Hand-over after Tuesday's visit to a group of prosthetic clinics that leases legs.

They want a left above-knee prosthetic leg with a processor-controlled knee, complete from the socket's end fitting to the foot: 1,500 a year. A leg comes back after its lease, is overhauled and goes to the next wearer. Whatever wears, or is fitted to one person, must come off with hand tools. It is a premium product, but not one where cost is ignored.

**Use**
- Wearers up to 150 kg, and the structure must pass ISO 10328 at that mass.
- On stairs and when sitting down, the knee must resist 190 N m at 60° of bend and 155 N m at 90°. In walking it must swing freely. Nobody asks it to lift the wearer.
- It bends at least 120°, for kneeling.
- A seated wearer must be able to turn the shin 90° aside with one hand, to change a shoe or get into a car.
- If the electronics fail, the knee must still resist bending and still straighten.
- Five days (120 h) on a charge, −10 to 60 °C, rain and road dirt, no open charging socket.

**Size and mass**
- At most 3.6 kg without socket and liner.
- Knee and shin go under trousers: 95 mm wide and 135 mm deep at most.
- At most 210 mm from the knee axis to the top of the socket fitting.

**Fits**
- Socket jigs: four M6 on a 36 mm square. Liner: M10 thread.
- The pattern wearer's knee axis is 493 mm above the floor, with a 27 cm foot. Other leg lengths must come from the same set.
- Fitters use standard modular pyramid connectors and need 6° of tilt, fore-and-aft or sideways.

**Maker**
A precision machine shop. It lays up no carbon fibre, and can strip only thin-walled rubber off a mould's core.

**Design reasoning**

### What 150 kg does to a leg

The floor pushes with 150 × 9.81 = 1,470 N. The worst place is the ball of the foot, 122 mm ahead of the knee axis: 1,470 × 0.122 = 180 N m. That moment bends ankle, tube and knee, and tries to push the straight knee backward. The socket face lies about 18 mm behind the axis in the pattern alignment, so it sees about 205 N m. The other main case is the braked knee, at 190 N m.

### Brake the knee, don't drive it

The hip swings the leg, so the knee only has to resist. A motor and reducer for 190 N m would carry that torque through their gears and drag in every free swing. Oil brakes hard when throttled and little when open.

A rotary vane damper is the compact choice. At 16 MPa, a vane 42 mm wide between radii of 8 and 25 mm gives 16 × 42 × (25² − 8²) / 2 = 188 N m. But its straight edges and corners must seal at that pressure. A round piston takes bought seals, so I choose a linear damper.

The bore is 24 mm and the relief valve opens at 160 bar, so the force is 452 mm² × 16 MPa = 7.24 kN. The damper acts on a 26.5 mm crank. Its lever is 26.4 mm at 60° and 21.6 mm at 90°, which gives 191 and 156 N m. A 40 mm crank would lower the force to 4.8 kN, but it needs about 71 mm of stroke instead of 47. The lower pivot would then sit nearly 40 mm further down and use up length that short wearers need.

The damper's dead centre lies at 137° and the knee stops at 135°, so the damper never passes over it.

### Valves that a tiny motor can turn

Each direction has its own rotary spool, 6 mm in diameter, turned by a 100:1 gear motor rated at 0.015 N m. One 2.2 mm port at 16 MPa would push the spool sideways with 61 N. At a friction of 0.1 on a 3 mm radius that is 0.018 N m, more than the motor's rating. Two opposed ports cancel the push. From open to shut is 120°, or 0.2 s at 600°/s.

If the extension valve's motor broke with the spool shut, the knee could not straighten. That valve's sleeve therefore has a 1 mm bleed below the spool, which never shuts. From 60° the damper's spring has to push 374 mm² × 24 mm = 9 cm³ of oil through it. Less the seals' friction it pushes with 55 N on average, or 0.15 MPa, which gives about 10 cm³/s of warm oil and takes 0.9 s. A shin that swings forward at 300°/s still meets about 39 N m at 60° and 9 N m near straight with the valve shut, so the valve can still brake the swing.

Spools and sleeves are hardened stainless steel. Pressing closes a sleeve's bore, so it is honed in the body and its spool is lapped to it with 0.008 mm of play.

The entering rod displaces 78.5 mm² × 47 mm = 3.7 cm³ of oil, which a spring-loaded accumulator takes. A spring under the piston pushes with about 60 N on the straight knee, and harder on the bent one, to help the shin forward.

### Stops and pivots

The straight knee lands on a 3 mm polyurethane pad, about 26 mm ahead of the axis. The toe load puts 180 / 0.0256 = 7.0 kN on some 436 mm² of contact, or 16 MPa. The damper takes none of it. Glue would tie the worn pad to the frame, so two pegs hold it in drilled holes, and it pulls out. A replaceable buffer stops the bent knee.

The head turns on two sealed needle bearings on a 12 mm case-hardened shaft. The damper alone loads each with up to 3.6 kN. Lined bushes carry the damper: 7,240 / (2 × 9 × 10) = 40 MPa at the 10 mm axle, and 7,240 / (2 × 5.5 × 8) = 82 MPa at the 8 mm rod pin, where such bushes bear 140 MPa in slow movement. Bushes 7.5 mm long would bring that down to 60 MPa, but leave only 0.5 mm between them for a puller's claws. These leave 4.5 mm.

### One frame for shin, pivots and tube

Carbon laminate would be lightest, but the shop lays up none. Milling the frame from solid starts with about 7 kg of aluminium and makes most of it chips. I choose an investment casting in A356 with 2.4 mm walls, in one piece with the tube clamp, pivot lugs and stop bridge. At 1,500 a year it repays its wax tool. It is open at the back, so that damper and electronics go in from behind. The clamp's bore is the datum for boring both pivots in line.

Rear cover, bay lid and valve hood are injection-moulded, with draft and simple parting lines.

### Length, alignment and turning aside

A 34 × 29 mm tube in 7075 is sawn to each wearer's length, 124 mm for the pattern leg. Its section modulus is 1,816 mm³, so 180 N m gives 99 MPa. Two M5 screws clamp it.

Four pyramid joints set the alignment. The pocket leaves 0.2 mm beside a pyramid tilted by 7° in one plane. Plate, adapter, tube fitting and the two separate pyramids are titanium, turned and milled. Those two are drawn down by M8 bolts.

A turning joint below the knee would only point the foot elsewhere. Above the bent knee it swings the whole shin, so it goes there. A sprung catch with 4° flanks wedges into its notch and leaves no play. A button pushes it clear.

At the socket, a sprung latch holds a toothed pin on the liner. A side knob releases it with 13 to 19 N.

### The foot

Since carbon is out of the shop's reach, the two blades are a bought module rated for 150 kg. A thick rubber foot would not strip from its core, so the shell is an EPDM skin, 2.2 mm thick behind its solid toes, over a poured foam insole.

### Power, leads and water

A 3.7 V, 2 Ah cell holds 7.4 Wh, which allows 62 mW for 120 h. The budget is 55 mW, so the sensors are pulsed at rest. A coil in the rear cover charges it with no socket.

Board and cell lie in a gasketed bay. Six leads enter through notches, each in a soft plug that is cast round its wires before the lead is fitted. Sealant injected into the notches would have to be cut to reach board and cell. Double-sided tape holds each plug on the gasket, and the lid squeezes it there but lifts off freely. The damper swings about 9°, so its three leads hang in loops. Hall sensors read the knee's angle, and strain gauges read the damper and the tube.

### Assembly and overhaul

The damper is built, filled and bled alone, then pinned to the head. Its leads are plugged and the bay shut while it lies behind the frame. Then the tube with its fitting is clamped in, head and damper enter from behind, and shaft and axle go in from the side. Rear cover, foot, adapter and lock follow.

For a new wearer the clinic changes the tube, with its bonded fitting and gauges, while the knee stays shut. It pulls on a new foot shell and realigns. Buffer, extension pad, shaft and axle come out with hand tools, and with the damper drawn out behind the frame, three screws open the bay. Bearings and bushes are pressed in, with room behind them for a hand-screwed puller. The ring behind the rod seal has no such room, because the seal fills its groove. It has four M2 threads instead: the press fit holds with about 1.6 kN, or 0.4 kN for each screw that draws the ring out.

### Check against the brief

- **Braking:** met at the relief valve's nominal setting, 191 N m at 60° and 156 at 90°. That is under 1 % to spare, so each valve's opening pressure is to be tested. Near straight it is 117 N m, because the lever is 16 mm there.
- **Free swing:** to be tested, cold oil above all.
- **Bend of 120°:** met, 135°. At 137° the adapter reaches the valve hood, so a thigh aligned further back needs a thicker buffer.
- **Turning aside:** met for the angle, once the knee is bent and the button pressed. Pressing and turning with one hand is to be tested.
- **Mass:** met on the estimate. The budget is 2.9 kg (knee 1.45, tube 0.2, foot 0.7, adapters and lock 0.55). The aluminium frame may bring it to 3.2 kg.
- **Width and depth:** met, within 87 and 122 mm.
- **Knee axis to socket fitting:** met, about 186 mm at the tilted rim.
- **Fits:** met: M6 on 36 mm, M10, 493 mm, and a foot about 266 mm long. Other leg lengths take another cut of tube, though the gauges and the cable's plug in its bore limit the shortest, which has to be worked out and put to the clinics.
- **Tilt of 6°:** met, 7° in one plane at a time.
- **120 h:** met on the power budget with a warm cell, for the two valves drawn. The second flexion valve has to make do with the 7 mW left over, which is still to be checked. At −10 °C the cell gives less, so that is to be tested. An aged cell gives less too: even without the second flexion valve the leg needs 55 mW × 120 h = 6.6 Wh, so one that has lost more than 11 % must be changed at overhaul.
- **Temperature and rain:** to be tested, the plugs round the bay's leads above all.
- **Failure:** met for a dead cell or a hung processor. A reserve capacitor or a watchdog sends the flexion valve to slow yielding and the extension valve open. Met by the sum for a broken motor or lead of the extension valve: the bleed lets the knee straighten from 60° in about 0.9 s, and more slowly with cold oil. Missed for a broken motor or lead of the flexion valve: that valve stays where it is, and the knee can only warn. It needs a second one in series, with its own motor and lead, to take over when it sticks. Room in the valve block has to be worked out.
- **ISO 10328:** to be tested. I watch the receivers' threaded holes, the frame's sharp corners and the ankle body, which is weakest across its upper bolt holes. The knee pyramid's seat is notched by the head's fork, so it may open before the ankle's. Even unnotched, its 37.5 × 25 mm ring starts to open at 26 kN × 6.8 mm = 177 N m, less than the braked knee's 190. The bolt's fatigue has to be worked out, and a wider seat or stronger bolt drawn if it falls short.
- **Overhaul:** missed for the valve motors, for the spools and seals on their shafts, and for the turning joint's catch. Tube, foot, buffer, extension pad, shaft and axle come off with hand tools. So do board and cell, once the bay's lid is unscrewed. The needle bearings, the bushes and the ring behind the rod seal are drawn out by hand-turned screws. But each motor's lead is sealed into the damper's deck, and its plug for the bay is too wide for the hole there, so a worn motor comes out only when the sealant is cut. The same holds for a worn spool or spool seal, which can only be lifted out with the motor. A seal that lead and plug can pass has to be worked out together with the second flexion valve, whose lead needs a way through the deck too. The catch is bonded to its button's stem, and needs a screwed joint instead.
- **Cost:** not costed, so the parts have to be priced before the series. Titanium and matched valves make it a premium leg.

I have yet to draw the second flexion valve, the deck's new seal and the catch's screwed joint; the model that follows has none of them. No leg goes to a wearer until that valve is built in, valve and bleed are tested and the structure has passed ISO 10328, while the deck's seal and the catch's joint hold up only the series.

design.py (build123d, millimetres) builds the pieces and their assembly, and ends with product, the parts list, where each made piece names the folder of its shop programs. Part 1 of 4:

FILE: design.py
"""Left above-knee prosthesis: pin lock, adapters, processor-controlled hydraulic knee, sensing tube and sprung foot."""

import math
from functools import cache

from build123d import *


# ---- Stance. Tilts are (backward, inward).
KNEE_Z = 493
ANKLE_Z = 145
TOE_OUT = 4.5
KNEE_TILT = (3, 7)
ROTATOR_TILT = (4, 2)
PLATE_TILT = (5, -2)
FLEXION = 135
EDGE = 0.5  # usual chamfer
DRAFT, SHUT_OFF = 1, 3
SLIP = 0.04  # running clearance, off the shaft
SHAFT_PLAY, SPOOL_PLAY, BUSH_PLAY = 0.01, 0.008, 0.02  # off ground diameters
FLOAT_PLAY = 0.2  # off the accumulator's acetal piston, which grows in hot oil
PRESS, LIGHT_PRESS = 0.04, 0.025  # oversize of what is pressed in
CHROME = 0.01  # plated on the knee shaft, and not drawn
BOND = 0.2  # room for adhesive, on the diameter

# ---- Modular pyramid and receiver with four M8 set screws; heights from the centre of the dome.
DOME_R = 27.5
DOME_FOOT_Z = 18
DOME_LAND_Z = 24
PYRAMID_TOP_Z = 36
PYRAMID_W = 17
PYRAMID_SLOPE = 14
PYRAMID_CORNER_D, PYRAMID_ROOT_R, PYRAMID_COVE_R, PYRAMID_SEAT_D = 21, 3.2, 2, 37.5
SPIGOT_D, SPIGOT_L, SPIGOT_FILLET, SPIGOT_THREAD_L = 15, 5, 0.8, 10.5
SEAT_RELIEF_D, SEAT_RELIEF = 25, 0.3  # the dome bears on its rim only
DRAW_TIP_Z, KNEE_DRAW_L, ANKLE_DRAW_L, DRAW_HOLE_D, DRAW_RECESS_D = 21.3, 14, 45, 8.5, 13.5  # M8 draw bolts, tightened to 35 N m
DOWEL_D, DOWEL_L, DOWEL_X, DOWEL_SUNK = 4, 8, 12, 5
SET_SCREW_Z = 32
SET_SCREW_TIP_D = 6.8
RECEIVER_RIM_Z, RECEIVER_RIM_D = 21.5, 36
RECEIVER_D = 42
RECEIVER_BORE, RECEIVER_FLOOR_Z = 25.5, 38
POCKET_W, POCKET_R, POCKET_FILLET = 26, 6, 2  # squared, so that the walls stay thick at the set screws
ADAPTER_L = 69
ADAPTER_WAIST_D = 33
ADAPTER_BELLY_Z, ADAPTER_WAIST_Z, ADAPTER_COVE_R = 36, 45, 12
ADAPTER_CHAMBER_D, ADAPTER_CHAMBER_Z = 30.5, 37

# ---- Socket plate and pin lock: four-hole face, M6 on a 36 mm square; heights from the latch.
FOUR_HOLE = 36
PLATE_W, PLATE_R, PLATE_RECESS, PLATE_RECESS_D = 50, 7, 4, 10.5
PLATE_HOLLOW_R, PLATE_HOLLOW_Z, DOME_HOLLOW_Z = 23.5, 15, 19
LOCK_W, LOCK_H, LOCK_R = 46, 20, 5
LOCK_GUIDE_X = 9
LOCK_POCKET, LOCK_POCKET_Y, LOCK_POCKET_DEPTH = (24, 11, 3.5), 15.3, 18
LATCH_BORE, LATCH_FLOOR_X, LATCH_SHOULDER_X = 14, 20.5, -15.5
LATCH_TRAVEL, LATCH_WEB, LATCH_WEB_L, LATCH_FLAT = 2, 2.4, 14, 6
LATCH_EYE_D, LATCH_EYE_X, LATCH_EYE_LAND = 8.2, -1.75, 0.4
LATCH_POCKET_D, LATCH_POCKET_L = 7, 11
LATCH_STEM_D, LATCH_STEM_X, LATCH_STUD_L = 10, -48, 9
BUSH_D, BUSH_END_X = 16, -40
BUSH_FLATS, BUSH_FLATS_L, NUT_FLATS, NUT_FLATS_L, PIN_FLATS = 14, 5, 18, 2.5, 13  # for spanners
NUT_D, NUT_L = 19.5, 5
KNOB_D, KNOB_L = 12, 18
ANCHOR_D, ANCHOR_H, ANCHOR_RIM = 62, 11.5, 4
ANCHOR_PILOT_D, ANCHOR_PILOT_H = 16, 2
ANCHOR_HOLLOW = (41, 18, 9)  # a ring in its underside: diameters and depth
ANCHOR_KEY_R, ANCHOR_KEY_DEPTH = 13, 7.5  # four scallops
PIN_D, PIN_ROOT_D, PIN_TIP_D, PIN_TIP_Z = 7, 4.6, 4, -20
PIN_TEETH, TOOTH_PITCH, TOOTH_ROOT_L, TOOTH_CREST_L, TOOTH_Z = 5, 3.5, 0.5, 0.4, -1.3
PIN_COLLAR_D, PIN_COLLAR_H, PIN_STUD_L = 16, 2.5, 9  # M10 liner thread

# ---- Rotation adapter; heights from the centre of the knee's dome.
ROTATOR_D, ROTATOR_RIM_D, ROTATOR_TOP_Z = 47, 40, 53.5
ROTATOR_COVER_D, ROTATOR_COVER_Z, ROTATOR_COVER_LIP, ROTATOR_COVER_MOUTH = 49, 36, 1.5, 44
ROTATOR_DOME_Z = 35
ROTATOR_BORE, ROTATOR_FLOOR_Z, ROTATOR_RELIEF_L, ROTATOR_THREAD = 38.5, 43.5, 2, 43
ROTOR_NECK_D, ROTOR_FLANGE_H, ROTOR_SKIRT_D, ROTOR_SKIRT_H, ROTOR_HOLLOW_D, RING_FILLET = 34, 6.5, 29.5, 4, 24, 0.5
ROTOR_WASHER_T, ROTOR_END_PLAY, ROTOR_PLAY, ROTOR_NECK_PLAY = 0.5, 0.03, 0.06, 0.2  # the washer is picked by thickness
CATCH_W, CATCH_L, CATCH_H, CATCH_Z, CATCH_Y = 8, 18, 8.1, 39.2, -18.8
CATCH_NOSE_L, CATCH_TAPER, CATCH_SLOT, CATCH_TRAVEL = 6, 4, (-19.1, 14.5), 4.8
STEM_D, STEM_L = 2.5, 40
STEM_Z, POST_D, POST_SPIGOT_D = 41.5, 9, 4
BUTTON_D, BUTTON_L, BUTTON_RISE, BUTTON_SEAT = 11, 21, 9, 3

# ---- Knee; places from the knee axis A. B is the damper's pivot and C the rod's eye.
KNEE_DOME_Z = 9
CRANK, CRANK_ANGLE = 26.5, 44.5  # the damper's dead centre lies 2 degrees beyond full flexion
B_Y, B_Z = -7, -165
HEAD_W, HUB_R, NOSE_R, NOSE_W, NOSE_Z = 42, 15, 33, 26, -6
FORK_W, FORK_Y, FORK_SCREW_X, FORK_SCREW_L = 15.8, 9, 14.5, 10
ROD_NOTCH_W, ROD_NOTCH_Y, ROD_NOTCH_Z = 8, 5, -9
NOSE_HOLES = ((12, -19, 6.5), (7, -13.5, 18))  # diameter, y, z
SHAFT_D, NEEDLE_OD, NEEDLE_L, NEEDLE_SEAT_D = 12, 16, 14, 15.975  # HK1214-2RS in an R6 bore
THRUST_OD, THRUST_T, THRUST_SUNK, SIDE_PLAY = 18, 2, 1, 0.1
MAGNET_OD, MAGNET_ID, MAGNET_T, MAGNET_SUNK = 27, 21, 3, 2
INSERT_NOSE_D, INSERT_D, INSERT_HEAD_D, INSERT_RECESS_D = 18, 24, 27, 19
INSERT_STEP_X, INSERT_FLOOR_X, INSERT_SEAT_X, INSERT_FACE_X = 26.5, 30.5, 35.5, 37.5
KNEE_PAD_D, KNEE_PAD_X = 31, 31
KNEE_CAP_D, KNEE_CAP_T, KNEE_CAP_SKIRT, KNEE_CAP_WALL, BEAD, BEAD_L = 22, 1.5, 3.7, 0.7, 0.35, 1.2
KNEE_CAP_SLOTS, KNEE_CAP_SLOT_W, PRY_GAP = (0, 60, 120), 2.5, 1.2
PIVOT_D, PIVOT_L, AXLE_D = 8, 40, 10
PIVOT_BUSH, AXLE_BUSH, BUSH_WALL = (5.5, 15), (9, 18), 1  # length and flange; a puller's claws fit between the two of a pair
LOWER_LUG_D, LOWER_RECESS_D, LOWER_FLOOR_X, LOWER_FACE_X = 17, 13, 23, 24
LOWER_CAP_X, LOWER_CAP_FACING = 28.9, (1, -0.27, -0.14)  # flush with the flank
PAD_W, PAD_L, PAD_T, PAD_R = 38, 14, 3, 1  # both stops are of 95 Shore A
PAD_PEG_D, PAD_PEG_L, PAD_PEG_X, PAD_PEG_Y, PAD_PEG_GRIP = 4, 5, 13, 3, 0.1  # places from the middle of the extension pad
ARCH_W, TIE_X, TIE_H = 16, 24, 8.5
STOP_T, STOP_REACH, STOP_PLUG_L, STOP_PLUG_WALL, STOP_GRIP = 4, (13, 32), 8, 2.5, 0.25

# ---- Frame: control sections of its skin. Each row: z, y of the front crest, shoulder (x, y), crease (x, y), y of the rear corner, back corner (x, y).
SHIN = [
    (-216, -29, 17, -25, 24, -4, 9, 15, 28),
    (-159, -46, 21, -41, 32, 10, 25, 19, 50),
    (-101, -53, 27, -47, 42, -1, 62, 25, 72),
    (-44, -55, 30, -51, 38, -31, 62, 24, 74),
]
KNEECAP = [
    (-32, -58, 30, -52, 37.5, -35, 62, 24, 74),
    (-6, -58, 31, -52, 36.5, -37, 62, 24, 74),
    (21, -53, 29, -48, 36.5, -35, 62, 24, 74),
]
SHIN_BLENDS = [(0.4, 0.4), (0.1, 0.04), (0.14, 0.35), (0.45, 0.3)]  # share of each facet that a corner's blend takes
TOP_SLOPE, TOP_ROUND, FOOT_ROUND, RIDGE_BLEND = 10, (9, 5), (6, 2), 4  # rounds: (height, depth)
FRAME_WALL, FRAME_RIB, CAST_STOCK, COVER_WALL = 2.4, 4, 0.8, 2.2
EAR, HOLLOW, CALF, COVER_FOOT = (24, 27), (15, -30), (50, -82), (15, -192)  # the rear edge, (y, z)
COVER_TOP = (-102, (64, -128))
NOTCH_W, NOTCH_Y, NOTCH_R = 48, -27, 17
COVER_SCREWS = ((30.2, -115), (23.5, -177))  # (x, z)
BOSS_D, BOSS_THREAD, COVER_BOSS_RISE, COVER_GRIP = 5, (2.5, 5.2), 2, 1.6
COIL_D, COIL_T, COIL_Y, COIL_Z, COIL_LEAN = 24, 1.5, 52, -142, 17
ENCODER_BOARD_D, ENCODER_BOARD_T, ENCODER_TAIL_W, ENCODER_TAIL_L = 32, 1, 13, 26
CLIP_L, CLIP_W, CLIP_BORE, CLIP_Z = 6, 8, 2.4, 2.3
BLOCK_CLIP = (13, 44)  # (along the flank, z) on the valve block

# ---- Sealed bay behind the frame's front wall, with the cell under the main board; (x, y) are those of the board.
BOARD_W, BOARD_L, BOARD_T, BOARD_Y, BOARD_Z = 42, 80, 1.6, -33.5, -78.5
BOARD_HOLES = (35, 73)
FOOT_SOCKETS = {"J2": -3.2, "J7": 3.15, "J6": 10.5}  # x
SIDE_SOCKETS = {"J3": (-1, -27), "J4": (1, -26.7), "J5": (1, 14)}  # side and y
VALVE_SOCKETS, WIDE_NOTCH, NARROW_NOTCH, LEAD_Z = ("J3", "J4"), (8, 2.4), (4.5, 2), 2.1  # in the lid: width, and the largest bundle in it
CELL_T, CELL_W, CELL_L = 10, 34, 52  # 103450 prismatic cell
CELL_Y, CELL_Z, CELL_LEAD_X = -44.5, -71.5, -10.25
BAY_W, BAY_ABOVE, BAY_BELOW, BAY_RADII, BAY_RIM, BAY_Y = 44, 1.5, 10.5, (3, 12), 3, -33
GASKET_T, GASKET_SQUEEZED = 2, 1.4
LID_H, LID_WALL, LID_NOTCH_H, LID_EAR_D, LID_SCREWS = 7.2, 1.8, 4, 6, ((28.5, 26.5), (-28.5, 26.5), (0, -57))

# ---- The frame's tube clamp, from its mouth, and the 34 mm sensing tube.
TUBE_D, TUBE_BORE, TUBE_ENTRY = 34, 29, 41
CLAMP_LID, CLAMP_SLIT, CLAMP_SLIT_L = 3, 3.2, 39
CLAMP_RINGS = ((45, 17, 40), (50, 14, 0))  # diameter, the y at which its webs leave it, and their slope to the walls
LUG_W, LUG_H, LUG_Y, LUG_SCREW_Y, LUG_SCREWS = 30, 32, 26.5, 21.5, (6, 18)
GROMMET_HOLE, GROMMET_PANEL, GROMMET_RECESS_D, GROMMET_Y, TUBE_PLUG_Z = 4, 1, 9, 10, -20
FITTING_SHOULDER_Z = 43
FITTING_SPIGOT_L, FITTING_BORE, FITTING_BORE_Z, FITTING_FILLET, DRAIN_D = 36, 26.2, 40, 1, 2
SENSOR_Z, SENSOR_T, SENSOR_H = 86, 1.5, 10

# ---- Damper, along its own axis from B; y is toward the calf.
BORE, ROD_D, BARREL_D, RELIEF_BAR = 24, 10, 33, 160
EYE_R, EYE_W = 9, 28
BLOCK_Z, DECK_Z, BARREL_Z = 9.5, 51, 111
BLOCK_HOLLOW, BLOCK_HOLLOWS = (8, 30), ((11.5, 33), (19.5, 10.3))  # drilled from below, for lightness
DECK_T, DECK_R, DECK_FRONT_Y, LEAD_HOLE_D = 2.5, 18.7, -2, 4
BLOCK_R, BLOCK_W, BLOCK_FRONT_Y, BLOCK_REAR_Y, BLOCK_FACET, BLOCK_FILLET = 16.7, 54, 11, 40, 40, 3.5
FLOOR_Z, GALLERY_Z, LOWER_FILL_Z, LOWER_PORT_Z, UPPER_PORT_Z = 12.5, 15, 21, 23, 35.5
PORT_D, GALLERY_D, RISER_Y, LEAD_IN = 3, 5, 25, 30
SLEEVE_D, SLEEVE_SEAT_D, SLEEVE_WAIST_D, SLEEVE_Z, SLEEVE_L = 28, 27.5, 26.4, 25, 72
SLEEVE_SEAL_Z, SLEEVE_PORT_D, SLEEVE_PORT_DOWN = 3, 2.5, 3.3
CAP_THREAD, CAP_BOSS_D, CAP_SEAL_Z = 30, 19.5, 2
ROD_SEAL_OD, ROD_SEAL_H, ROD_SEAL_ROOM, CARRIER_D = 18, 5, 5.7, 19  # U-cup in an open groove
ROD_BUSH_OD, ROD_BUSH_L, WIPER_OD, WIPER_L, SPANNER_PCD = 12, 6, 16, 3, 24
PULLER_PCD, PULLER_THREAD = 15.5, (2, 3.5)  # M2 screws draw the bush carrier out
PISTON_Z, PISTON_L, PISTON_SEAL_Z, BAND_Z, BAND_L, BAND_T = 85, 10.5, 2.5, 4.9, 2.5, 1.5
GLIDE_GROOVE_D, GLIDE_GROOVE_W, GLIDE_T = 19.1, 2.2, 0.95  # ISO 7425-1 groove
PISTON_PILOT_D, PISTON_PILOT_L, PEG_PCD, PEG_HOLE = 18, 6, 12, (2.5, 2.2)  # holes for a pin spanner
STUD_L, ROD_EYE_R, ROD_EYE_W, ROD_EYE_NECK, ROD_EYE_L = 10, 8, 13.5, 11, 19
VALVE_REACH, VALVE_ANGLE, VALVE_SHUT, VALVE_HOME, MOTOR_SKEW = 29.5, 37, 120, 132, 22
VALVE_D, VALVE_SEAT_D, VALVE_WAIST_D, VALVE_DRAIN_D, VALVE_PORT_D = 10, 9.5, 8, 7, 2.2
VALVE_Z, VALVE_WAIST, VALVE_TOP_Z = 18, (21.3, 38), 43.8
VALVE_HEAD_D, VALVE_HEAD_Z, TONGUE_W = 11, 42.8, 7
BLEED_D, BLEED_Z = 1, 27  # below the spool
SPOOL_D, SPOOL_Z, SPOOL_SLOT_W, SPOOL_SLOT_Z, SPOOL_SEAL_Z = 6, 32, 2, 37, 41.5
METER_W, METER_NOTCH, SAFETY_NOTCH = 0.5, (15, 95, 0.7), (165, 145, 0.35)  # (deep end, run-out) in degrees from the slot, and depth
COLLAR_D, COLLAR_Z, COLLAR_SCREW_Z, MOTOR_SHAFT_D = 8, 44, 46.4, 3
HOME_PIN_D, HOME_PIN_L, HOME_PIN_OUT, HOME_R = 1, 6, 1.3, 3.4
MOTOR_PLATE_L, MOTOR_PLATE_W, MOTOR_PLATE_T, MOTOR_PLATE_HOLES, MOTOR_HOLES = 24, 9, 4, 17, 9  # N20 face
MOTOR_PLATE_PILOT = 1.5
CHECK_D, CHECK_L, CHECK_Y, RELIEF_D, RELIEF_L, RELIEF_REACH = 8, 8, (14, 16), 5.5, 11, 14
PORT_PLUG_D, GALLERY_PLUG_D = 4, 6  # ball expanders, as long as wide
CAN_Y, CAN_D, CAN_BORE, CAN_MOUTH_D, CAN_THREAD = 27.7, 20.7, 17, 17.8, 20
CAN_Z, CAN_SEAL_Z, CAN_ROOF_Z, CAN_TOP_Z, CAN_GLAND, CAN_GLAND_LEAD = 42.5, 49.4, 87, 90.5, 2.6, 0.35
FLOAT_Z, FLOAT_L, FLOAT_SEAT, FLOAT_SEAL_Z, FLOAT_POCKET_D, FLOAT_BOSS_D = 48, 9, 1.5, 2, 12.5, 5.5
GAUGE_W, GAUGE_L, GAUGE_T, GAUGE_Z = 14, 8, 2, 5
HOOD_WALL, HOOD_PLAY, HOOD_COLLAR_H, HOOD_SEAL_Z = 1.2, 0.2, 3, 92.8
HOOD_GASKET_W, HOOD_GASKET_T, HOOD_GAP, HOOD_WASHER_T = 1.5, 1.5, 1, 0.5

# ---- Ankle body (from the centre of its dome) and foot (from the floor under the tube).
ANKLE_COLLAR_D, ANKLE_COLLAR_Z, ANKLE_W, ANKLE_FOOT_Z = 46, 5, 32, -32
ANKLE_FRONT = [(-16, 5), (-8, -3, 8), (-8, -13), (-13, -29, 27)]  # depth of the hollow
ANKLE_BOLT_X, ANKLE_BOLTS, ANKLE_THREAD_L, WASHER_T = 9.5, (-4, -20), 12, 1.6
SPRING_W, SOLE_W = 42, 36
SPRING_Y, SPRING_T, SPRING_R, SPRING_BEND, SPRING_TOE_L = 14, 8, 82, 84, 88
TOE_SLOT_W, TOE_SLOT_L = 8, 24
SOLE_T, SOLE_LAP, SOLE_R, SOLE_BEND, SOLE_HEEL_L = 8, 56, 82, 9, 88
SOLE_BOLT_X, SOLE_BOLTS = 9, (22, 44)
WEDGE_W, WEDGE_FROM, WEDGE_TO = 25, 66, 46  # between these angles of the spring's bend
# Each row is a section from the instep (y, z) to the sole (y, z): inner x, outer x, widest level, x of the crest, fullness above and below.
FOOT = [
    (-185, 13, -185, 8, -20, 6, 0.5, -8, 2, 2),
    (-178, 21, -178, 4, -33, 22, 0.5, -10, 2.5, 2.8),
    (-158, 30, -158, 1, -40, 40, 0.45, -15, 2.6, 2.8),
    (-135, 37, -135, 0, -44, 46, 0.45, -15, 2.4, 2.8),
    (-108, 47, -102, 1, -38, 44, 0.4, -12, 2.1, 2.7),
    (-82, 62, -62, 5, -30, 39, 0.35, -7, 2, 2.5),
    (-63, 76, -18, 4, -30, 34, 0.35, -3, 2, 2.3),
    (-53, 84, 26, 0.5, -32, 32, 0.35, -1, 2, 2.3),
    (-48, 89, 52, 9, -34, 31, 0.35, 0, 2, 2.3),
    (-45, 93, 63, 36, -34, 31, 0.4, 0, 2, 2.3),
    (-43, 96, 56, 68, -31, 30, 0.45, 0, 2.1, 2.3),
    (-42, 99, 49, 95, -29, 29, 0.5, 0, 2.3, 2.3),
    (-40, 102, 46, 103, -27, 27, 0.5, 0, 2.3, 2.3),
]
SHELL_RIM = 4
NAIL_SIZE, NAIL_BACK, NAIL_SUNK = 0.55, 0.42, 0.7  # shares of the toe's width, and depth
SHELL_WALL, BED_DEPTH, LIP_L, LIP_T = 2.2, 3, 5, 5
TOES = [  # root, tip, width, height
    ((-24, -138, 18), (-22, -203, 14), 28, 26),
    ((-4, -136, 24), (2, -202, 11), 17, 19),
    ((8, -133, 22), (15, -195, 10), 16, 18),
    ((20, -128, 19), (27, -185, 9), 15, 17),
    ((31, -120, 15), (37, -172, 9), 14, 16),
]

# ---- Pin order of the plugs
BATTERY_NETS, COIL_NETS, MOMENT_NETS = ("VBAT", "GND", "NTC"), ("+5V", "GND"), ("MOMENT_VS", "MOMENT", "GND")
ENCODER_NETS, TUBE_NETS = ("KNEE_VS", "SIN", "COS", "GND"), ("TUBE_VS", "SDA", "SCL", "GND")


def motor_nets(valve):
    return f"{valve}_M1", f"{valve}_M2", f"{valve}_VS", f"{valve}_A", f"{valve}_B", "GND"


# ---- Sizes that follow.
CLEARANCE_HOLE = {1.6: 1.8, 2.5: 2.9, 3: 3.4, 5: 5.5, 6: 6.6}
COARSE = {1.6: 0.35, 2: 0.4, 2.5: 0.45, 3: 0.5, 4: 0.7, 5: 0.8, 6: 1, 8: 1.25, 10: 1.5}
UP = (Align.CENTER, Align.CENTER, Align.MIN)
DOWN = (Align.CENTER, Align.CENTER, Align.MAX)
SIDES = (1, -1)


def sin(angle):
    return math.sin(math.radians(angle))


def cos(angle):
    return math.cos(math.radians(angle))


def tan(angle):
    return math.tan(math.radians(angle))


def leg(hypotenuse, side):
    return math.sqrt(hypotenuse**2 - side**2)


C_Y, C_Z = CRANK * cos(CRANK_ANGLE), CRANK * sin(CRANK_ANGLE)
DAMPER_L = math.hypot(C_Y - B_Y, C_Z - B_Z)
DAMPER_LEAN = math.degrees(math.atan2(C_Y - B_Y, C_Z - B_Z))
STROKE = DAMPER_L - math.hypot(B_Y, B_Z) + CRANK
ARM_UNDER = FLEXION - 180  # the lower edge of the head's arms looks this way
HEEL_Y, HEEL_Z = HUB_R * cos(ARM_UNDER) - STOP_REACH[1] * sin(ARM_UNDER), HUB_R * sin(ARM_UNDER) + STOP_REACH[1] * cos(ARM_UNDER)
FRAME_FOOT_Z = SHIN[0][0] - FOOT_ROUND[0]
CLAMP_H = TUBE_ENTRY + CLAMP_LID
BULKHEAD_Z = FRAME_FOOT_Z + CLAMP_H
SHELF_Y, SHELF_Z, BAY_TOP_Z = -HUB_R - STOP_T, NOSE_Z - PAD_T, BOARD_Z + BOARD_L / 2 + BAY_ABOVE
TUBE_Z = ANKLE_Z + FITTING_SHOULDER_Z
TUBE_L = KNEE_Z + FRAME_FOOT_Z + TUBE_ENTRY - TUBE_Z
INSERT_NOSE_X = HEAD_W / 2 - THRUST_SUNK + THRUST_T + SIDE_PLAY
LOWER_LUG_X = EYE_W / 2 + BUSH_WALL + 2 * SIDE_PLAY
CAP_Z = SLEEVE_Z + SLEEVE_L
CAP_L = BARREL_Z - CAP_Z
ROD_L = DAMPER_L - ROD_EYE_L - PISTON_Z - PISTON_L
VALVE_X, VALVE_Y = VALVE_REACH * sin(VALVE_ANGLE), VALVE_REACH * cos(VALVE_ANGLE)
BLOCK_FLANK, DECK_FLANK = (math.degrees(math.atan2(y, BLOCK_W / 2) - math.acos(r / math.hypot(BLOCK_W / 2, y))) for r, y in ((BLOCK_R, BLOCK_FRONT_Y), (DECK_R, DECK_FRONT_Y)))
ADAPTER_SPAN = ADAPTER_L + 2 * RECEIVER_RIM_Z
BUTTON_Y = -ROTATOR_COVER_D / 2 - CATCH_TRAVEL - BUTTON_D / 2
SPRING_TOP_Z, SPRING_BEND_Z = ANKLE_Z + ANKLE_COLLAR_Z, ANKLE_Z + ANKLE_FOOT_Z


# ---------------------------------------------------------------- Features that many pieces share


def facing(at, way):
    """A plane at a point of a face, looking out of that face."""
    return Plane(at, z_dir=way)


def outline(points, plane=Plane.XZ):
    """A closed sketch. A third number is the radius of the arc that leads to that point, negative if it turns left."""
    with BuildSketch(plane) as sketch:
        with BuildLine():
            for a, b in zip(points, [*points[1:], points[0]]):
                RadiusArc(a[:2], b[:2], b[2]) if len(b) == 3 else Line(a[:2], b)
        make_face()
    return sketch.sketch


def land(d, z0, z1, start=0.0, end=0.0):
    """Half-section points of one diameter from z0 to z1, with a chamfer at either end (negative in a bore)."""
    r, way = d / 2, math.copysign(1, z1 - z0)
    first = [(r - start, z0), (r, z0 + way * abs(start))] if start else [(r, z0)]
    last = [(r, z1 - way * abs(end)), (r - end, z1)] if end else [(r, z1)]
    return first + last


def groove(d, root, z, width):
    """Half-section points of a groove centred on z; the width is negative on the way down a bore."""
    return [(d / 2, z - width / 2), (root / 2, z - width / 2), (root / 2, z + width / 2), (d / 2, z + width / 2)]


def grooved(points, *grooves):
    """A land with grooves in it."""
    k = next(k for k in range(1, len(points)) if points[k][0] == points[k - 1][0])
    return [*points[:k], *(p for g in grooves for p in g), *points[k:]]


def drill(planes, *steps):
    """Sinks a stepped hole, (diameter, depth) for each step, into the part at each plane."""
    for d, depth in steps:
        with Locations(*planes):
            Cylinder(d / 2, depth, align=DOWN, mode=Mode.SUBTRACT)


def drill_point(planes, d, depth):
    """The cone that a twist drill leaves under a step."""
    with Locations(*[plane.offset(-depth) for plane in planes]):
        Cone(0, d / 2, d / 2 / tan(59), align=DOWN, mode=Mode.SUBTRACT)


def tapped(d, depth, pitch=None, beyond=2.5):
    """The steps of a blind thread, with the core hole some pitches deeper."""
    pitch = pitch or COARSE[d]
    return (d, depth), (d - pitch, depth + beyond * pitch)


def dome(foot_z=DOME_FOOT_Z):
    """Half-section points of the spherical seat under a pyramid."""
    return [(leg(DOME_R, foot_z), foot_z), (leg(DOME_R, DOME_LAND_Z), DOME_LAND_Z, -DOME_R)]


def pyramid_post(foot_z=DOME_FOOT_Z):
    """Half-section points of a dome and the round post that its pyramid is cut from."""
    r, cove = PYRAMID_CORNER_D / 2, PYRAMID_COVE_R
    return [*dome(foot_z), (r + cove, DOME_LAND_Z), (r, DOME_LAND_Z + cove, cove), (r, PYRAMID_TOP_Z), (0, PYRAMID_TOP_Z)]


def pyramid_flank():
    """(x, z) down one face of a pyramid and round its root."""
    z = DOME_LAND_Z + PYRAMID_ROOT_R * (1 + sin(PYRAMID_SLOPE))
    x = PYRAMID_W / 2 - (PYRAMID_TOP_Z - z) * tan(PYRAMID_SLOPE)
    return [(PYRAMID_W / 2, PYRAMID_TOP_Z), (x, z), (x + PYRAMID_ROOT_R * cos(PYRAMID_SLOPE), DOME_LAND_Z, -PYRAMID_ROOT_R)]


def cut_pyramid_faces():
    for turn in range(0, 360, 90):
        undercut = outline([*pyramid_flank(), (PYRAMID_W, DOME_LAND_Z), (PYRAMID_W, PYRAMID_TOP_Z)], Plane.XZ.rotated((0, 0, turn)))
        extrude(undercut, PYRAMID_W, both=True, mode=Mode.SUBTRACT)


def dowel_hole(dome_z=0.0, way=1):
    return facing((DOWEL_X, 0, dome_z + DOME_FOOT_Z), (0, 0, way))


def cut_pyramid_seat(dome_z, bolt_l, foot_z):
    """The pocket for a pyramid's spigot, the hole for the dowel that squares it, and the way of its draw bolt from below."""
    top, head_z = dome_z + DOME_FOOT_Z, dome_z + DRAW_TIP_Z - bolt_l
    relief, floor = top - SEAT_RELIEF, top - SEAT_RELIEF - SPIGOT_L
    revolve(outline([(0, top), *land(SEAT_RELIEF_D, top, relief), *land(SPIGOT_D, relief, floor, -EDGE), *land(DRAW_HOLE_D, floor, head_z, 0, -0.3),
                     *land(DRAW_RECESS_D, head_z, foot_z), (0, foot_z)]), Axis.Z, mode=Mode.SUBTRACT)
    drill([dowel_hole(dome_z)], (DOWEL_D, DOWEL_SUNK), (DOWEL_D - 0.1, DOWEL_SUNK + 0.5))


RECEIVER_FLOOR = [(0, RECEIVER_FLOOR_Z), (RECEIVER_BORE / 2 - POCKET_FILLET, RECEIVER_FLOOR_Z), (RECEIVER_BORE / 2, RECEIVER_FLOOR_Z - POCKET_FILLET, POCKET_FILLET)]


def receiver_mouth(rim_d=RECEIVER_RIM_D, d=RECEIVER_D):
    """Half-section points from the bore over the spherical seat and up the cone that the set screws enter squarely."""
    return [(RECEIVER_BORE / 2, leg(DOME_R, RECEIVER_BORE / 2)), (leg(DOME_R, RECEIVER_RIM_Z), RECEIVER_RIM_Z, DOME_R),
            (rim_d / 2, RECEIVER_RIM_Z), (d / 2, RECEIVER_RIM_Z + (d - rim_d) / 2 / tan(PYRAMID_SLOPE))]


def receiver_pocket(floor_z=RECEIVER_FLOOR_Z):
    with BuildPart() as pocket:
        with BuildSketch(Plane.XY.offset(RECEIVER_RIM_Z)):
            RectangleRounded(POCKET_W, POCKET_W, POCKET_R)
        extrude(amount=floor_z - RECEIVER_RIM_Z)
        fillet(pocket.edges().group_by(Axis.Z)[-1], POCKET_FILLET)
    return pocket.part


def pyramid_faces():
    """The four faces of a pyramid, each at the point where its set screw bears."""
    half = PYRAMID_W / 2 - (PYRAMID_TOP_Z - SET_SCREW_Z) * tan(PYRAMID_SLOPE)
    return [facing((half * cos(t), half * sin(t), SET_SCREW_Z), (cos(t), sin(t), -tan(PYRAMID_SLOPE))) for t in range(0, 360, 90)]


def set_screw_holes(place=Location()):
    return [Plane(place * face.offset(15).location) for face in pyramid_faces()]


SET_SCREW_HOLE = (8, 11)


def tube(od, bore, length):
    with BuildPart() as ring:
        Cylinder(od / 2, length, align=UP)
        Cylinder(bore / 2, length, align=UP, mode=Mode.SUBTRACT)
    return ring.part


# ---------------------------------------------------------------- Frame and rear cover


def neighbours(points):
    return zip(points[-1:] + points, points, points[1:] + points[:1])


def shin_section(row, wall=0.0, open_back=False, recede=0.0):
    """Control points of the faceted outline, moved in by wall. Over the kneecap's ridge it leans with the top."""
    z, crest, shoulder_x, shoulder_y, crease_x, crease_y, rear_y, back_x, back_y = row
    if open_back:
        rear_y, back_y = rear_y + 60, back_y + 60
    half = [(shoulder_x, shoulder_y + recede), (crease_x, crease_y + recede), (crease_x + (rear_y - crease_y) * tan(1.2 * DRAFT), rear_y), (back_x, back_y)]
    lean = tan(TOP_SLOPE) if z > KNEECAP[0][0] else 0
    corners = []
    for a, p, b in neighbours([Vector(p) for p in [(0, crest + recede), *half, *[(-x, y) for x, y in half[::-1]]]]):
        m, n = (Vector(0, 0, 1).cross(side.normalized()) for side in (p - a, b - p))
        q = p + (m + n) * (wall / (1 + m.dot(n)))
        corners.append(Vector(q.X, q.Y, z + lean * q.Y))
    shares = [(0.3, 0.3), *SHIN_BLENDS, *[pair[::-1] for pair in SHIN_BLENDS[::-1]]]
    blends = [(p + (a - p) * u, p, p + (b - p) * v) for (a, p, b), (u, v) in zip(neighbours(corners), shares)]
    return [point for _, blend, after in neighbours(blends) for point in (*blend, (blend[2] + after[0]) / 2)] + [blends[0][0]]


@cache
def shin(wall=0.0, open_back=False):
    """The shin's outer body; with a wall, the room inside it. Five tangent bands: foot, shin, ridge, kneecap and crown."""

    def section(row, deep=0.0, recede=0.0):
        return shin_section(row, wall + deep, open_back, recede)

    def onward(before, last, by):
        return [q + (q - p) * (by / abs(last[0] - before[0])) for p, q in zip(section(before), section(last))]

    def rounding(before, last, high, deep, recede=0.0):
        corner = onward(before, last, high)
        return [section(last), corner, [c + q - p for c, p, q in zip(corner, section(last), section(last, deep, recede))]]

    foot = rounding(SHIN[1], SHIN[0], *FOOT_ROUND)
    crown = rounding(*KNEECAP[-2:], TOP_ROUND[0] - wall, TOP_ROUND[1] - wall / 2, TOP_ROUND[1] - wall / 2)
    ridge = [section(SHIN[-1]), onward(*SHIN[-2:], RIDGE_BLEND), onward(KNEECAP[1], KNEECAP[0], RIDGE_BLEND), section(KNEECAP[0])]
    spans = [slice(k, k + 3) for k in range(0, len(foot[0]) - 1, 2)]
    skin = [Face.make_bezier_surface([ring[span] for ring in band]) for band in (foot, [*map(section, SHIN)], ridge, [*map(section, KNEECAP)], crown) for span in spans]
    ends = [Face(Wire([Edge.make_bezier(*band[-1][span]) for span in spans])) for band in (foot, crown)]
    return Solid(Shell(skin + ends))


def seam_y(z):
    """Where the rear cover meets the frame."""
    return COVER_FOOT[0] + (z - COVER_FOOT[1]) * (CALF[0] - COVER_FOOT[0]) / (CALF[1] - COVER_FOOT[1])


def behind_frame():
    """All that lies behind the frame's rear edge."""
    low = FRAME_FOOT_Z - 40
    with BuildPart() as behind:
        with BuildSketch(Plane.YZ) as side:
            Polygon((EAR[0] - 57, 80), EAR, HOLLOW, CALF, (seam_y(low), low), (200, low), (200, 80), align=None)
            for z, radius in ((EAR[1], 12), (HOLLOW[1], 40), (CALF[1], 20)):
                fillet(side.vertices().filter_by_position(Axis.Y, z - 1, z + 1), radius)
        extrude(amount=100, both=True)
    return behind.part


def rib(x, z, width, height, rear_y):
    """A rib that runs forward from rear_y into the frame's wall."""
    with BuildPart() as part:
        with BuildSketch(Plane.XZ.offset(-rear_y)), Locations((x, z)):
            Rectangle(width, height)
        extrude(amount=rear_y + 65)
    return part.part


def boss(x, y, z, d, length):
    """A round boss with its face at y; it runs forward, or backward if the length is negative."""
    return Solid.make_cone(d / 2, d / 2 + abs(length) * tan(0.6 * DRAFT), abs(length), facing((x, y, z), (0, -length, 0)))


def cover_screw_seats():
    return [(side * x, seam_y(z) + COVER_BOSS_RISE, z) for x, z in COVER_SCREWS for side in SIDES]


def board_seats():
    return [(u * BOARD_HOLES[0] / 2, BOARD_Y, BOARD_Z + v * BOARD_HOLES[1] / 2) for v in SIDES for u in SIDES]


def board_plane(y=BOARD_Y):
    return Plane((0, y, BOARD_Z), x_dir=(-1, 0, 0), z_dir=(0, 1, 0))


def lid_seats():
    return [tuple(board_plane(BAY_Y + GASKET_SQUEEZED).from_local_coords(place)) for place in LID_SCREWS]


def rear_holes(seats):
    return [facing(seat, (0, 1, 0)) for seat in seats]


def bay_corners(grow=0.0):
    """(x, y, radius) round the bay."""
    x, top, foot = BAY_W / 2 + grow, BOARD_L / 2 + BAY_ABOVE + grow, -BOARD_L / 2 - BAY_BELOW - grow
    upper, lower = (radius + grow for radius in BAY_RADII)
    return [(-x, foot, lower), (x, foot, lower), (x, top, upper), (-x, top, upper)]


def bay_plan(grow=0.0):
    with BuildSketch() as plan:
        Polygon(*[corner[:2] for corner in bay_corners(grow)], align=None)
        for x, y, radius in bay_corners(grow):
            fillet(plan.vertices().sort_by_distance((x, y, 0))[0], radius)
    return plan.sketch


def bay_rim(plane=Plane.XY):
    with BuildSketch(plane) as rim:
        add(bay_plan(BAY_RIM))
        add(bay_plan(), mode=Mode.SUBTRACT)
    return rim.sketch


def dome_notch(more=0.0):
    with BuildPart() as notch:
        with BuildSketch(Plane.XY.offset(12)) as plan:
            half, flare = NOTCH_W / 2 + more, 80 * tan(SHUT_OFF)
            Polygon((-half, NOTCH_Y - more), (half, NOTCH_Y - more), (half + flare, NOTCH_Y + 80), (-half - flare, NOTCH_Y + 80), align=None)
            fillet(plan.vertices().group_by(Axis.Y)[0], NOTCH_R + more)
        extrude(amount=68)
    return notch.part


STOP_FACE = Plane.XZ.offset(HUB_R).location  # where the head's arms land at full flexion
PAD_HOLES = [facing((side * PAD_PEG_X, SHELF_Y - PAD_L / 2 + PAD_PEG_Y, SHELF_Z), (0, 0, 1)) for side in SIDES]
CLAMP_MOUTH = facing((0, 0, FRAME_FOOT_Z), (0, 0, -1))
GROMMET_SEAT = facing((0, GROMMET_Y, FRAME_FOOT_Z + TUBE_ENTRY), (0, 0, -1))
PINCH_HOLES = [facing((LUG_W / 2, LUG_SCREW_Y, FRAME_FOOT_Z + z), (1, 0, 0)) for z in LUG_SCREWS]
OUTSIDE_X = 40  # clear of the frame's flanks
KNEE_HOLES, AXLE_HOLES = ([facing((side * OUTSIDE_X, y, z), (side, 0, 0)) for side in SIDES] for y, z in ((0, 0), (B_Y, B_Z)))
LUG_FACE_Y, LUG_FACE_Z, LUG_FACE_R = B_Y - AXLE_BUSH[1] / 2 - 1, BULKHEAD_Z + 0.3, 4.2  # where the milled faces end


def clamp_rings():
    """The socket that grips the tube, and the thicker ring round its shut end. Webs join both to the walls."""
    with BuildPart() as rings:
        for (low, high), (d, web_y, slope) in zip(((-1, LUG_H), (LUG_H, CLAMP_H)), CLAMP_RINGS):
            web_x = leg(d / 2, web_y)
            half = [(OUTSIDE_X, -65), (OUTSIDE_X, web_y - (OUTSIDE_X - web_x) * tan(slope)), (web_x, web_y)]
            with BuildSketch(Plane.XY.offset(FRAME_FOOT_Z + low)):
                Circle(d / 2)
                Polygon(*half, *[(-x, y) for x, y in half[::-1]], align=None)
            extrude(amount=high - low)
    return rings.part


def arch(grow=0.0):
    """The hollow in the bridge, seen from behind."""
    r, spring, foot = ARCH_W / 2 + grow, SHELF_Z - FRAME_RIB - 1 - ARCH_W / 2, BAY_TOP_Z + 2 * FRAME_RIB - grow
    with BuildSketch() as hollow:
        with BuildLine():
            Polyline((-r, spring), (-r, foot), (r, foot), (r, spring))
            ThreePointArc((r, spring), (0, spring + r), (-r, spring))
        make_face()
        fillet(hollow.vertices().group_by(Axis.Y)[0], FRAME_RIB + grow)
    return hollow.sketch


def stop_bridge():
    """Hangs from the knee's pads. Its top bears the whole extension pad, and its back the flexion stop under both arms of the head."""
    half = [(HEAD_W / 2, BAY_TOP_Z + FRAME_RIB), (TIE_X, SHELF_Z - TIE_H), (OUTSIDE_X + 5, SHELF_Z - TIE_H), (OUTSIDE_X + 5, SHELF_Z)]
    with BuildPart() as bridge:
        with BuildSketch(Plane.XZ.offset(-SHELF_Y)) as back:
            Polygon(*half, *[(-x, z) for x, z in half[::-1]], align=None)
            fillet([corner for corner in back.vertices() if abs(abs(corner.X) - TIE_X) < 1], FRAME_RIB)
            add(arch(), mode=Mode.SUBTRACT)
        extrude(amount=SHELF_Y + 65)
    return bridge.part


def pivot_pads(side):
    """The thick places of one side wall: a pad at A, and a lug at B that stands on the clamp."""
    a, b = KNEE_PAD_D / 2, LOWER_LUG_D / 2
    with BuildPart() as pads:
        extrude(outline([(-65, a), (0, a), (a, 0, a), (0, -a, a), (-65, -a)], Plane.YZ.offset(side * KNEE_PAD_X)), 15, dir=(side, 0, 0))
        extrude(outline([(-65, B_Z + b), (B_Y, B_Z + b), (B_Y + b, B_Z, b), (B_Y + b, BULKHEAD_Z - 1), (-65, BULKHEAD_Z - 1)], Plane.YZ.offset(side * (LOWER_LUG_X - CAST_STOCK))), 30, dir=(side, 0, 0))
    return pads.part


@cache
def frame_casting():
    with BuildPart() as opening:
        add(shin(FRAME_WALL, open_back=True))
        add([rib(side * (x + 5), z, 10, FRAME_WALL, seam_y(z) - 1) for x, z in COVER_SCREWS for side in SIDES], mode=Mode.SUBTRACT)
        add(behind_frame())
        add(clamp_rings(), mode=Mode.SUBTRACT)
        add([stop_bridge(), rib(0, BAY_TOP_Z + FRAME_RIB / 2, 90, FRAME_RIB, BAY_Y)], mode=Mode.SUBTRACT)
        for side in SIDES:
            add(pivot_pads(side).solids(), mode=Mode.SUBTRACT)
            add(rib(side * CELL_W / 4, CELL_Z, FRAME_WALL, CELL_L - 4, CELL_Y), mode=Mode.SUBTRACT)  # bed of the cell
            add(rib(side * (BAY_W / 2 + 11), BOARD_Z + LID_SCREWS[0][1], 20, FRAME_RIB, BAY_Y), mode=Mode.SUBTRACT)
        extrude(bay_rim(board_plane(BAY_Y)), -32, mode=Mode.SUBTRACT)
        add(rib(0, BOARD_Z + LID_SCREWS[-1][1] + BOSS_D / 2, FRAME_RIB, BOSS_D, BAY_Y), mode=Mode.SUBTRACT)
        add([boss(*seat, BOSS_D, seat[1] + 65) for seat in cover_screw_seats() + board_seats() + lid_seats()], mode=Mode.SUBTRACT)
    with BuildPart() as casting:
        add(shin())
        for cut in (opening.part, dome_notch()):
            add(cut, mode=Mode.SUBTRACT)
        with BuildSketch(Plane.XY.offset(FRAME_FOOT_Z)), Locations((0, LUG_Y / 2)):  # lugs of the pinch screws
            RectangleRounded(LUG_W, LUG_Y, 0.8)
        extrude(amount=LUG_H)
        drill([CLAMP_MOUTH], (TUBE_D - 2 * CAST_STOCK, TUBE_ENTRY - CAST_STOCK))
    return casting.part


@cache
def make_frame():
    with BuildPart() as frame:
        add(frame_casting())
        drill(KNEE_HOLES, (INSERT_HEAD_D + 0.2, OUTSIDE_X - INSERT_SEAT_X), (INSERT_D, OUTSIDE_X - INSERT_STEP_X))
        drill(AXLE_HOLES, (LOWER_RECESS_D, OUTSIDE_X - LOWER_FLOOR_X), (AXLE_D, OUTSIDE_X - EYE_R))
        with BuildSketch(Plane.XZ.offset(-LUG_FACE_Y)), Locations((0, LUG_FACE_Z)):  # inner faces of the lugs
            RectangleRounded(2 * LOWER_LUG_X, 30, LUG_FACE_R, align=(Align.CENTER, Align.MIN))
        extrude(amount=-30, mode=Mode.SUBTRACT)
        drill([CLAMP_MOUTH], (TUBE_D + SLIP, TUBE_ENTRY))
        revolve(outline([(0, FRAME_FOOT_Z), (TUBE_D / 2 + EDGE, FRAME_FOOT_Z), (0, FRAME_FOOT_Z + TUBE_D / 2 + EDGE)]), Axis.Z, mode=Mode.SUBTRACT)
        drill([GROMMET_SEAT], (GROMMET_RECESS_D, CLAMP_LID - GROMMET_PANEL), (GROMMET_HOLE, CLAMP_LID))
        with BuildSketch(Plane.XZ.offset(-LUG_Y)), Locations((0, FRAME_FOOT_Z)):
            SlotOverall(2 * CLAMP_SLIT_L, CLAMP_SLIT, rotation=90)
        extrude(amount=LUG_Y / 2, mode=Mode.SUBTRACT)
        drill(PINCH_HOLES, (CLEARANCE_HOLE[5], LUG_W / 2), (5, LUG_W))
        drill(PAD_HOLES, (PAD_PEG_D, PAD_PEG_L + 0.5))  # from above, through the notch
        drill(rear_holes(cover_screw_seats() + board_seats() + lid_seats()), *tapped(*BOSS_THREAD))
    return frame.part


def make_bay_gasket():
    with BuildPart() as gasket:
        extrude(bay_rim(), GASKET_T)
    return gasket.part


def lid_notches():
    """{socket: (place, sizes)} for each lead's notch; x runs along the rim."""
    places = {ref: Pos(side * (BAY_W + BAY_RIM) / 2, y) * Rot(0, 0, 90) for ref, (side, y) in SIDE_SOCKETS.items()}
    places |= {ref: Pos(x, -(BOARD_L + BAY_RIM) / 2 - BAY_BELOW) for ref, x in FOOT_SOCKETS.items()}
    return {ref: (place, WIDE_NOTCH if ref in VALVE_SOCKETS else NARROW_NOTCH) for ref, place in places.items()}


def notch_block(width, length=2 * BAY_RIM):
    with BuildPart() as block:
        with BuildSketch():
            Rectangle(width, length)
        extrude(amount=LID_NOTCH_H, taper=SHUT_OFF)
    return block.part


def notch_blocks():
    return [place * notch_block(width) for place, (width, _) in lid_notches().values()]


def make_lead_seal(width, bundle):
    """A soft plug, cast round and between the wires of one lead, and taped to the gasket. The lid squeezes it, and lifts off it again.
    Drawn as fitted: free, it stands 0.4 mm taller."""
    with BuildPart() as seal:
        add(notch_block(width, BAY_RIM))
        split(bisect_by=Plane.XY.offset(GASKET_T - GASKET_SQUEEZED))
        drill([facing((0, BAY_RIM, LEAD_Z), (0, 1, 0))], (bundle, 2 * BAY_RIM))
    return seal.part


def make_bay_lid():
    """Its rim presses the gasket, and its ears seat on the frame. The leads leave through its notches."""
    inner = (BAY_RIM - LID_WALL) / 2
    with BuildPart() as lid:
        extrude(bay_plan(inner + LID_WALL), LID_H, taper=DRAFT)
        chamfer(lid.edges().group_by(Axis.Z)[-1], 1)
        with BuildSketch():
            for x, y in LID_SCREWS:
                SlotCenterPoint((0.85 * x, y if x else 0.9 * y), (x, y), LID_EAR_D)
        extrude(amount=LID_WALL)
        extrude(bay_plan(inner), LID_H - LID_WALL, taper=DRAFT, mode=Mode.SUBTRACT)
        drill([facing((*place, LID_WALL), (0, 0, 1)) for place in LID_SCREWS], (CLEARANCE_HOLE[2.5], LID_WALL))
        add(notch_blocks(), mode=Mode.SUBTRACT)
    return lid.part


def coil_seat():
    return Plane((0, COIL_Y, COIL_Z), x_dir=(1, 0, 0), z_dir=(0, -cos(COIL_LEAN), sin(COIL_LEAN)))


def cover_side():
    """The rear cover's outline seen from the side."""
    (top_z, (rear_y, rear_z)), foot_z = COVER_TOP, COVER_FOOT[1]
    return outline([(seam_y(top_z), top_z), COVER_FOOT, (rear_y, foot_z + 3), (rear_y, rear_z)], Plane.YZ)

@cache
def make_rear_cover():
    with BuildPart() as room:
        add(shin(COVER_WALL))
        add([boss(x, y - 6, z, BOSS_D + 3, -40) for x, y, z in cover_screw_seats()], mode=Mode.SUBTRACT)
        with BuildPart(mode=Mode.SUBTRACT):  # flat bed of the charging coil
            add(boss(0, COIL_Y - 10, COIL_Z, COIL_D + 1, -30))
            split(bisect_by=coil_seat(), keep=Keep.BOTTOM)
    with BuildPart() as cover:
        add(shin())
        extrude(cover_side(), 60, both=True, mode=Mode.INTERSECT)
        add(room.part, mode=Mode.SUBTRACT)
        for x, y, z in cover_screw_seats():
            add([boss(x, y, z, BOSS_D + 0.4, 8), boss(x, y + COVER_GRIP, z, BOSS_D, -30)], mode=Mode.SUBTRACT)
            drill([facing((x, y + COVER_GRIP, z), (0, 1, 0))], (CLEARANCE_HOLE[2.5], COVER_GRIP))
    return cover.part


# ---------------------------------------------------------------- Foot


def closed_spline(points):
    return Wire([Edge.make_spline(points, periodic=True, parameters=list(range(len(points) + 1)))])


def foot_section(row):
    top_y, top_z, sole_y, sole_z, x0, x1, widest, crest, above, below = row
    middle, points = (x0 + x1) / 2, []
    for angle in range(-90, 270, 18):
        power = above if sin(angle) > 0 else below
        reach = (abs(cos(angle)) ** power + abs(sin(angle)) ** power) ** (-1 / power)
        u, v = reach * cos(angle), reach * sin(angle)
        level = widest + v * (1 - widest if v > 0 else widest)
        points.append(Vector(middle + (x1 - x0) / 2 * u + (crest - middle) * max(v, 0) ** 2, sole_y + (top_y - sole_y) * level, sole_z + (top_z - sole_z) * level))
    return points


def toe(root, tip, width, height):
    axis = Vector(tip) - Vector(root)
    end, sections = Plane(tip, x_dir=axis.cross(Vector(0, 0, 1)), z_dir=axis), []
    for back, size in ((axis.length, 0.6), (0.75 * axis.length, 0.9), (0.5 * axis.length, 0.96), (0.62 * width, 1), (0.36 * width, 0.92), (0.16 * width, 0.7), (0.045 * width, 0.4), (0, 0.12)):
        ring = [end.from_local_coords((width / 2 * size * sin(a), height / 2 * size * cos(a), -back)) for a in range(0, 360, 30)]
        sections.append(closed_spline(ring))
    digit = Solid.make_loft(sections)
    with BuildPart() as nail:
        with BuildSketch(Plane(end.offset(-NAIL_BACK * width).origin, x_dir=end.x_dir, z_dir=(0, 0, 1))):
            RectangleRounded(NAIL_SIZE * width, NAIL_SIZE * width, 0.4 * NAIL_SIZE * width)
        extrude(amount=height)
        add(Pos(0, 0, -NAIL_SUNK) * digit, mode=Mode.SUBTRACT)
    return digit - nail.part


def on_spring(angle, depth=SPRING_T):
    """(y, z) in the forefoot spring's bend, so deep under its upper face."""
    return SPRING_Y - SPRING_R + (SPRING_R + depth) * cos(angle), SPRING_BEND_Z - (SPRING_R + depth) * sin(angle)


def on_forefoot(ahead, below=0.0):
    """(y, z) ahead of the bend and below the face on which the two blades meet."""
    y, z = on_spring(SPRING_BEND, SPRING_T + below)
    return y - ahead * sin(SPRING_BEND), z - ahead * cos(SPRING_BEND)


def on_heel(behind, below=0.0):
    """(y, z) behind the sole blade's bend and below its upper face."""
    (y, z), angle, radius = on_forefoot(0, SOLE_T + SOLE_R), SPRING_BEND + SOLE_BEND, SOLE_R + SOLE_T - below
    return y - radius * cos(angle) + behind * sin(angle), z + radius * sin(angle) + behind * cos(angle)


def forefoot_plane(below=0.0):
    """Looks at the floor; its y runs toward the toes."""
    return Plane((0, *on_forefoot(0, below)), x_dir=(1, 0, 0), z_dir=(0, cos(SPRING_BEND), -sin(SPRING_BEND)))


def sole_bolt_holes(below):
    plane = forefoot_plane(below)
    return [facing(plane.from_local_coords((side * SOLE_BOLT_X, ahead)), plane.z_dir) for ahead in SOLE_BOLTS for side in SIDES]


def ankle_bolt_holes(y, z=0):
    return [facing((side * ANKLE_BOLT_X, y, z + height), (0, 1, 0)) for height in ANKLE_BOLTS for side in SIDES]


def toe_plan():
    """The forefoot ahead of the bend, with the slot that lets it roll sideways."""
    half, slot, tip, r = SPRING_W / 2, TOE_SLOT_W / 2, SPRING_TOE_L, 14
    return [(half, 0), (half, tip - r), (half - r, tip, -r), (slot, tip), (slot, tip - TOE_SLOT_L), (0, tip - TOE_SLOT_L - slot, slot),
            (-slot, tip - TOE_SLOT_L, slot), (-slot, tip), (r - half, tip), (-half, tip - r, -r), (-half, 0)]


def make_forefoot_blade():
    """The keel of a bought carbon foot module."""
    with BuildPart() as spring:
        upright = [(SPRING_W / 2, SPRING_BEND_Z), (ANKLE_W / 2, SPRING_TOP_Z)]
        extrude(outline([*upright, *[(-x, z) for x, z in upright[::-1]]], Plane.XZ.offset(-SPRING_Y)), SPRING_T, dir=(0, 1, 0))
        extrude(outline([on_spring(0, 0), (*on_spring(SPRING_BEND, 0), SPRING_R), on_spring(SPRING_BEND), (*on_spring(0), -SPRING_R - SPRING_T)], Plane.YZ), SPRING_W / 2, both=True)
        extrude(outline(toe_plan(), forefoot_plane(-SPRING_T / 2)), SPRING_T / 2, both=True)
        drill(ankle_bolt_holes(SPRING_Y + SPRING_T, ANKLE_Z), (CLEARANCE_HOLE[6], SPRING_T))
        drill(sole_bolt_holes(0), (CLEARANCE_HOLE[6], SPRING_T))
    return spring.part


HEEL_ROUND = 15
COUNTERSINK_D = 13.4  # ISO 10642 M6


def make_sole_blade():
    """The heel spring of that module."""
    with BuildPart() as blade:
        extrude(outline([on_forefoot(SOLE_LAP), on_forefoot(SOLE_LAP, SOLE_T), on_forefoot(0, SOLE_T), (*on_heel(0, SOLE_T), SOLE_R), on_heel(SOLE_HEEL_L, SOLE_T),
                         on_heel(SOLE_HEEL_L), on_heel(0), (*on_forefoot(0), -SOLE_R - SOLE_T)], Plane.YZ), SOLE_W / 2, both=True)
        fillet(blade.faces().sort_by(Axis.Y)[-1].edges().sort_by(SortBy.LENGTH)[:2], HEEL_ROUND)
        with Locations(*sole_bolt_holes(SOLE_T)):
            CounterSinkHole(CLEARANCE_HOLE[6] / 2, COUNTERSINK_D / 2, SOLE_T, 90)
    return blade.part


def wedge_plan():
    """The wedge is cut a little higher than its gap, so that both blades press on it."""
    front, rear = on_spring(WEDGE_FROM, SPRING_T - 0.3), on_spring(WEDGE_TO, SPRING_T - 0.3)
    return [on_heel(front[0] - on_heel(0)[0]), on_heel(rear[0] - on_heel(0)[0] + 6), rear, (*front, SPRING_R + SPRING_T - 0.3)]


def make_heel_wedge():
    with BuildPart() as wedge:
        extrude(outline(wedge_plan(), Plane.XY), WEDGE_W, dir=(0, 0, 1))
    return wedge.part


def blade_bed():
    """The bed in the insole that the two blades lie in, with a window under the toe's lip."""
    lip, heel_lip = on_forefoot(SPRING_TOE_L - LIP_L - 1, -SPRING_T), SOLE_HEEL_L - LIP_L
    with BuildPart() as bed:
        extrude(outline([on_forefoot(SPRING_TOE_L + 5, -SPRING_T), on_forefoot(SPRING_TOE_L + 5, 2 * SPRING_T), (lip[0], -SPRING_T), on_forefoot(SPRING_TOE_L - LIP_L), on_forefoot(SOLE_LAP + 4),
                         on_forefoot(SOLE_LAP + 1, SOLE_T), on_forefoot(0, SOLE_T), on_heel(0, SOLE_T), on_heel(SOLE_HEEL_L + 5, SOLE_T), on_heel(SOLE_HEEL_L + 5), on_heel(heel_lip),
                         on_heel(heel_lip + LIP_T, -2 * LIP_T), on_forefoot(0, -SPRING_T)], Plane.YZ), SPRING_W, both=True)
        heel_y, half, wide = on_heel(SOLE_HEEL_L)[0] + 1, SOLE_W / 2 + 1, SPRING_W / 2 + 1
        toe_y, arch_y = on_forefoot(SPRING_TOE_L, -SPRING_T)[0] - 0.5, on_spring(WEDGE_FROM)[0]
        with BuildSketch() as plan:
            right = [(wide, toe_y), (wide, arch_y - 10), (half, arch_y), (half, heel_y)]
            Polygon(*right, *[(-x, y) for x, y in right[::-1]], align=None)
            ends = plan.vertices().group_by(Axis.Y)
            fillet(ends[0] + ends[-1], 14)
        extrude(amount=SPRING_BEND_Z, mode=Mode.INTERSECT)
        with Locations(forefoot_plane()), Locations(*[(side * (half + SOLE_W / 2), 0) for side in SIDES]):  # ledges beside the narrower sole blade
            Box(SOLE_W, 2 * (SOLE_LAP + 4), 2 * SOLE_T, align=UP, mode=Mode.SUBTRACT)
    return bed.part


@cache
def foot_loft():
    return Solid.make_loft([closed_spline(foot_section(row)) for row in FOOT])


@cache
def foot_body():
    with BuildPart() as foot:
        add(foot_loft())
        for sizes in TOES:
            add(toe(*sizes))
    return foot.part


def inner_section(row, wall):
    """A section of the foot, moved in within its own plane so that the wall is even."""
    skin, across = foot_loft().faces().sort_by(SortBy.AREA)[-1], Vector(0, row[1] - row[3], row[2] - row[0]).normalized()
    points = [(p, across.cross(skin.normal_at(p)).cross(across)) for p in foot_section(row)]
    return closed_spline([p - out * (wall / out.length**2) for p, out in points])


@cache
def foot_room():
    return Solid.make_loft([inner_section(row, SHELL_WALL) for row in FOOT[2:]])


def foot_last():
    """The room inside the shell, carried on through the collar's bead."""
    with BuildPart() as last:
        add(foot_room())
        split(bisect_by=Plane(last.faces().sort_by(Axis.Z)[-1]).offset(-SHELL_WALL), keep=Keep.BOTTOM)
        extrude(Pos(0, 0, -SHELL_RIM) * Face(inner_section(FOOT[-1], SHELL_RIM)), 36, dir=(0, 0, 1))
    return last.part


def insole_top(below=0.0):
    """(y, z) along the insole's upper face, from the toe's lip to behind the heel."""
    return [*(on_forefoot(ahead, below - BED_DEPTH) for ahead in (SPRING_TOE_L - LIP_L, 0)), *(on_heel(SOLE_HEEL_L + behind, below - LIP_T) for behind in (-LIP_L, 60))]
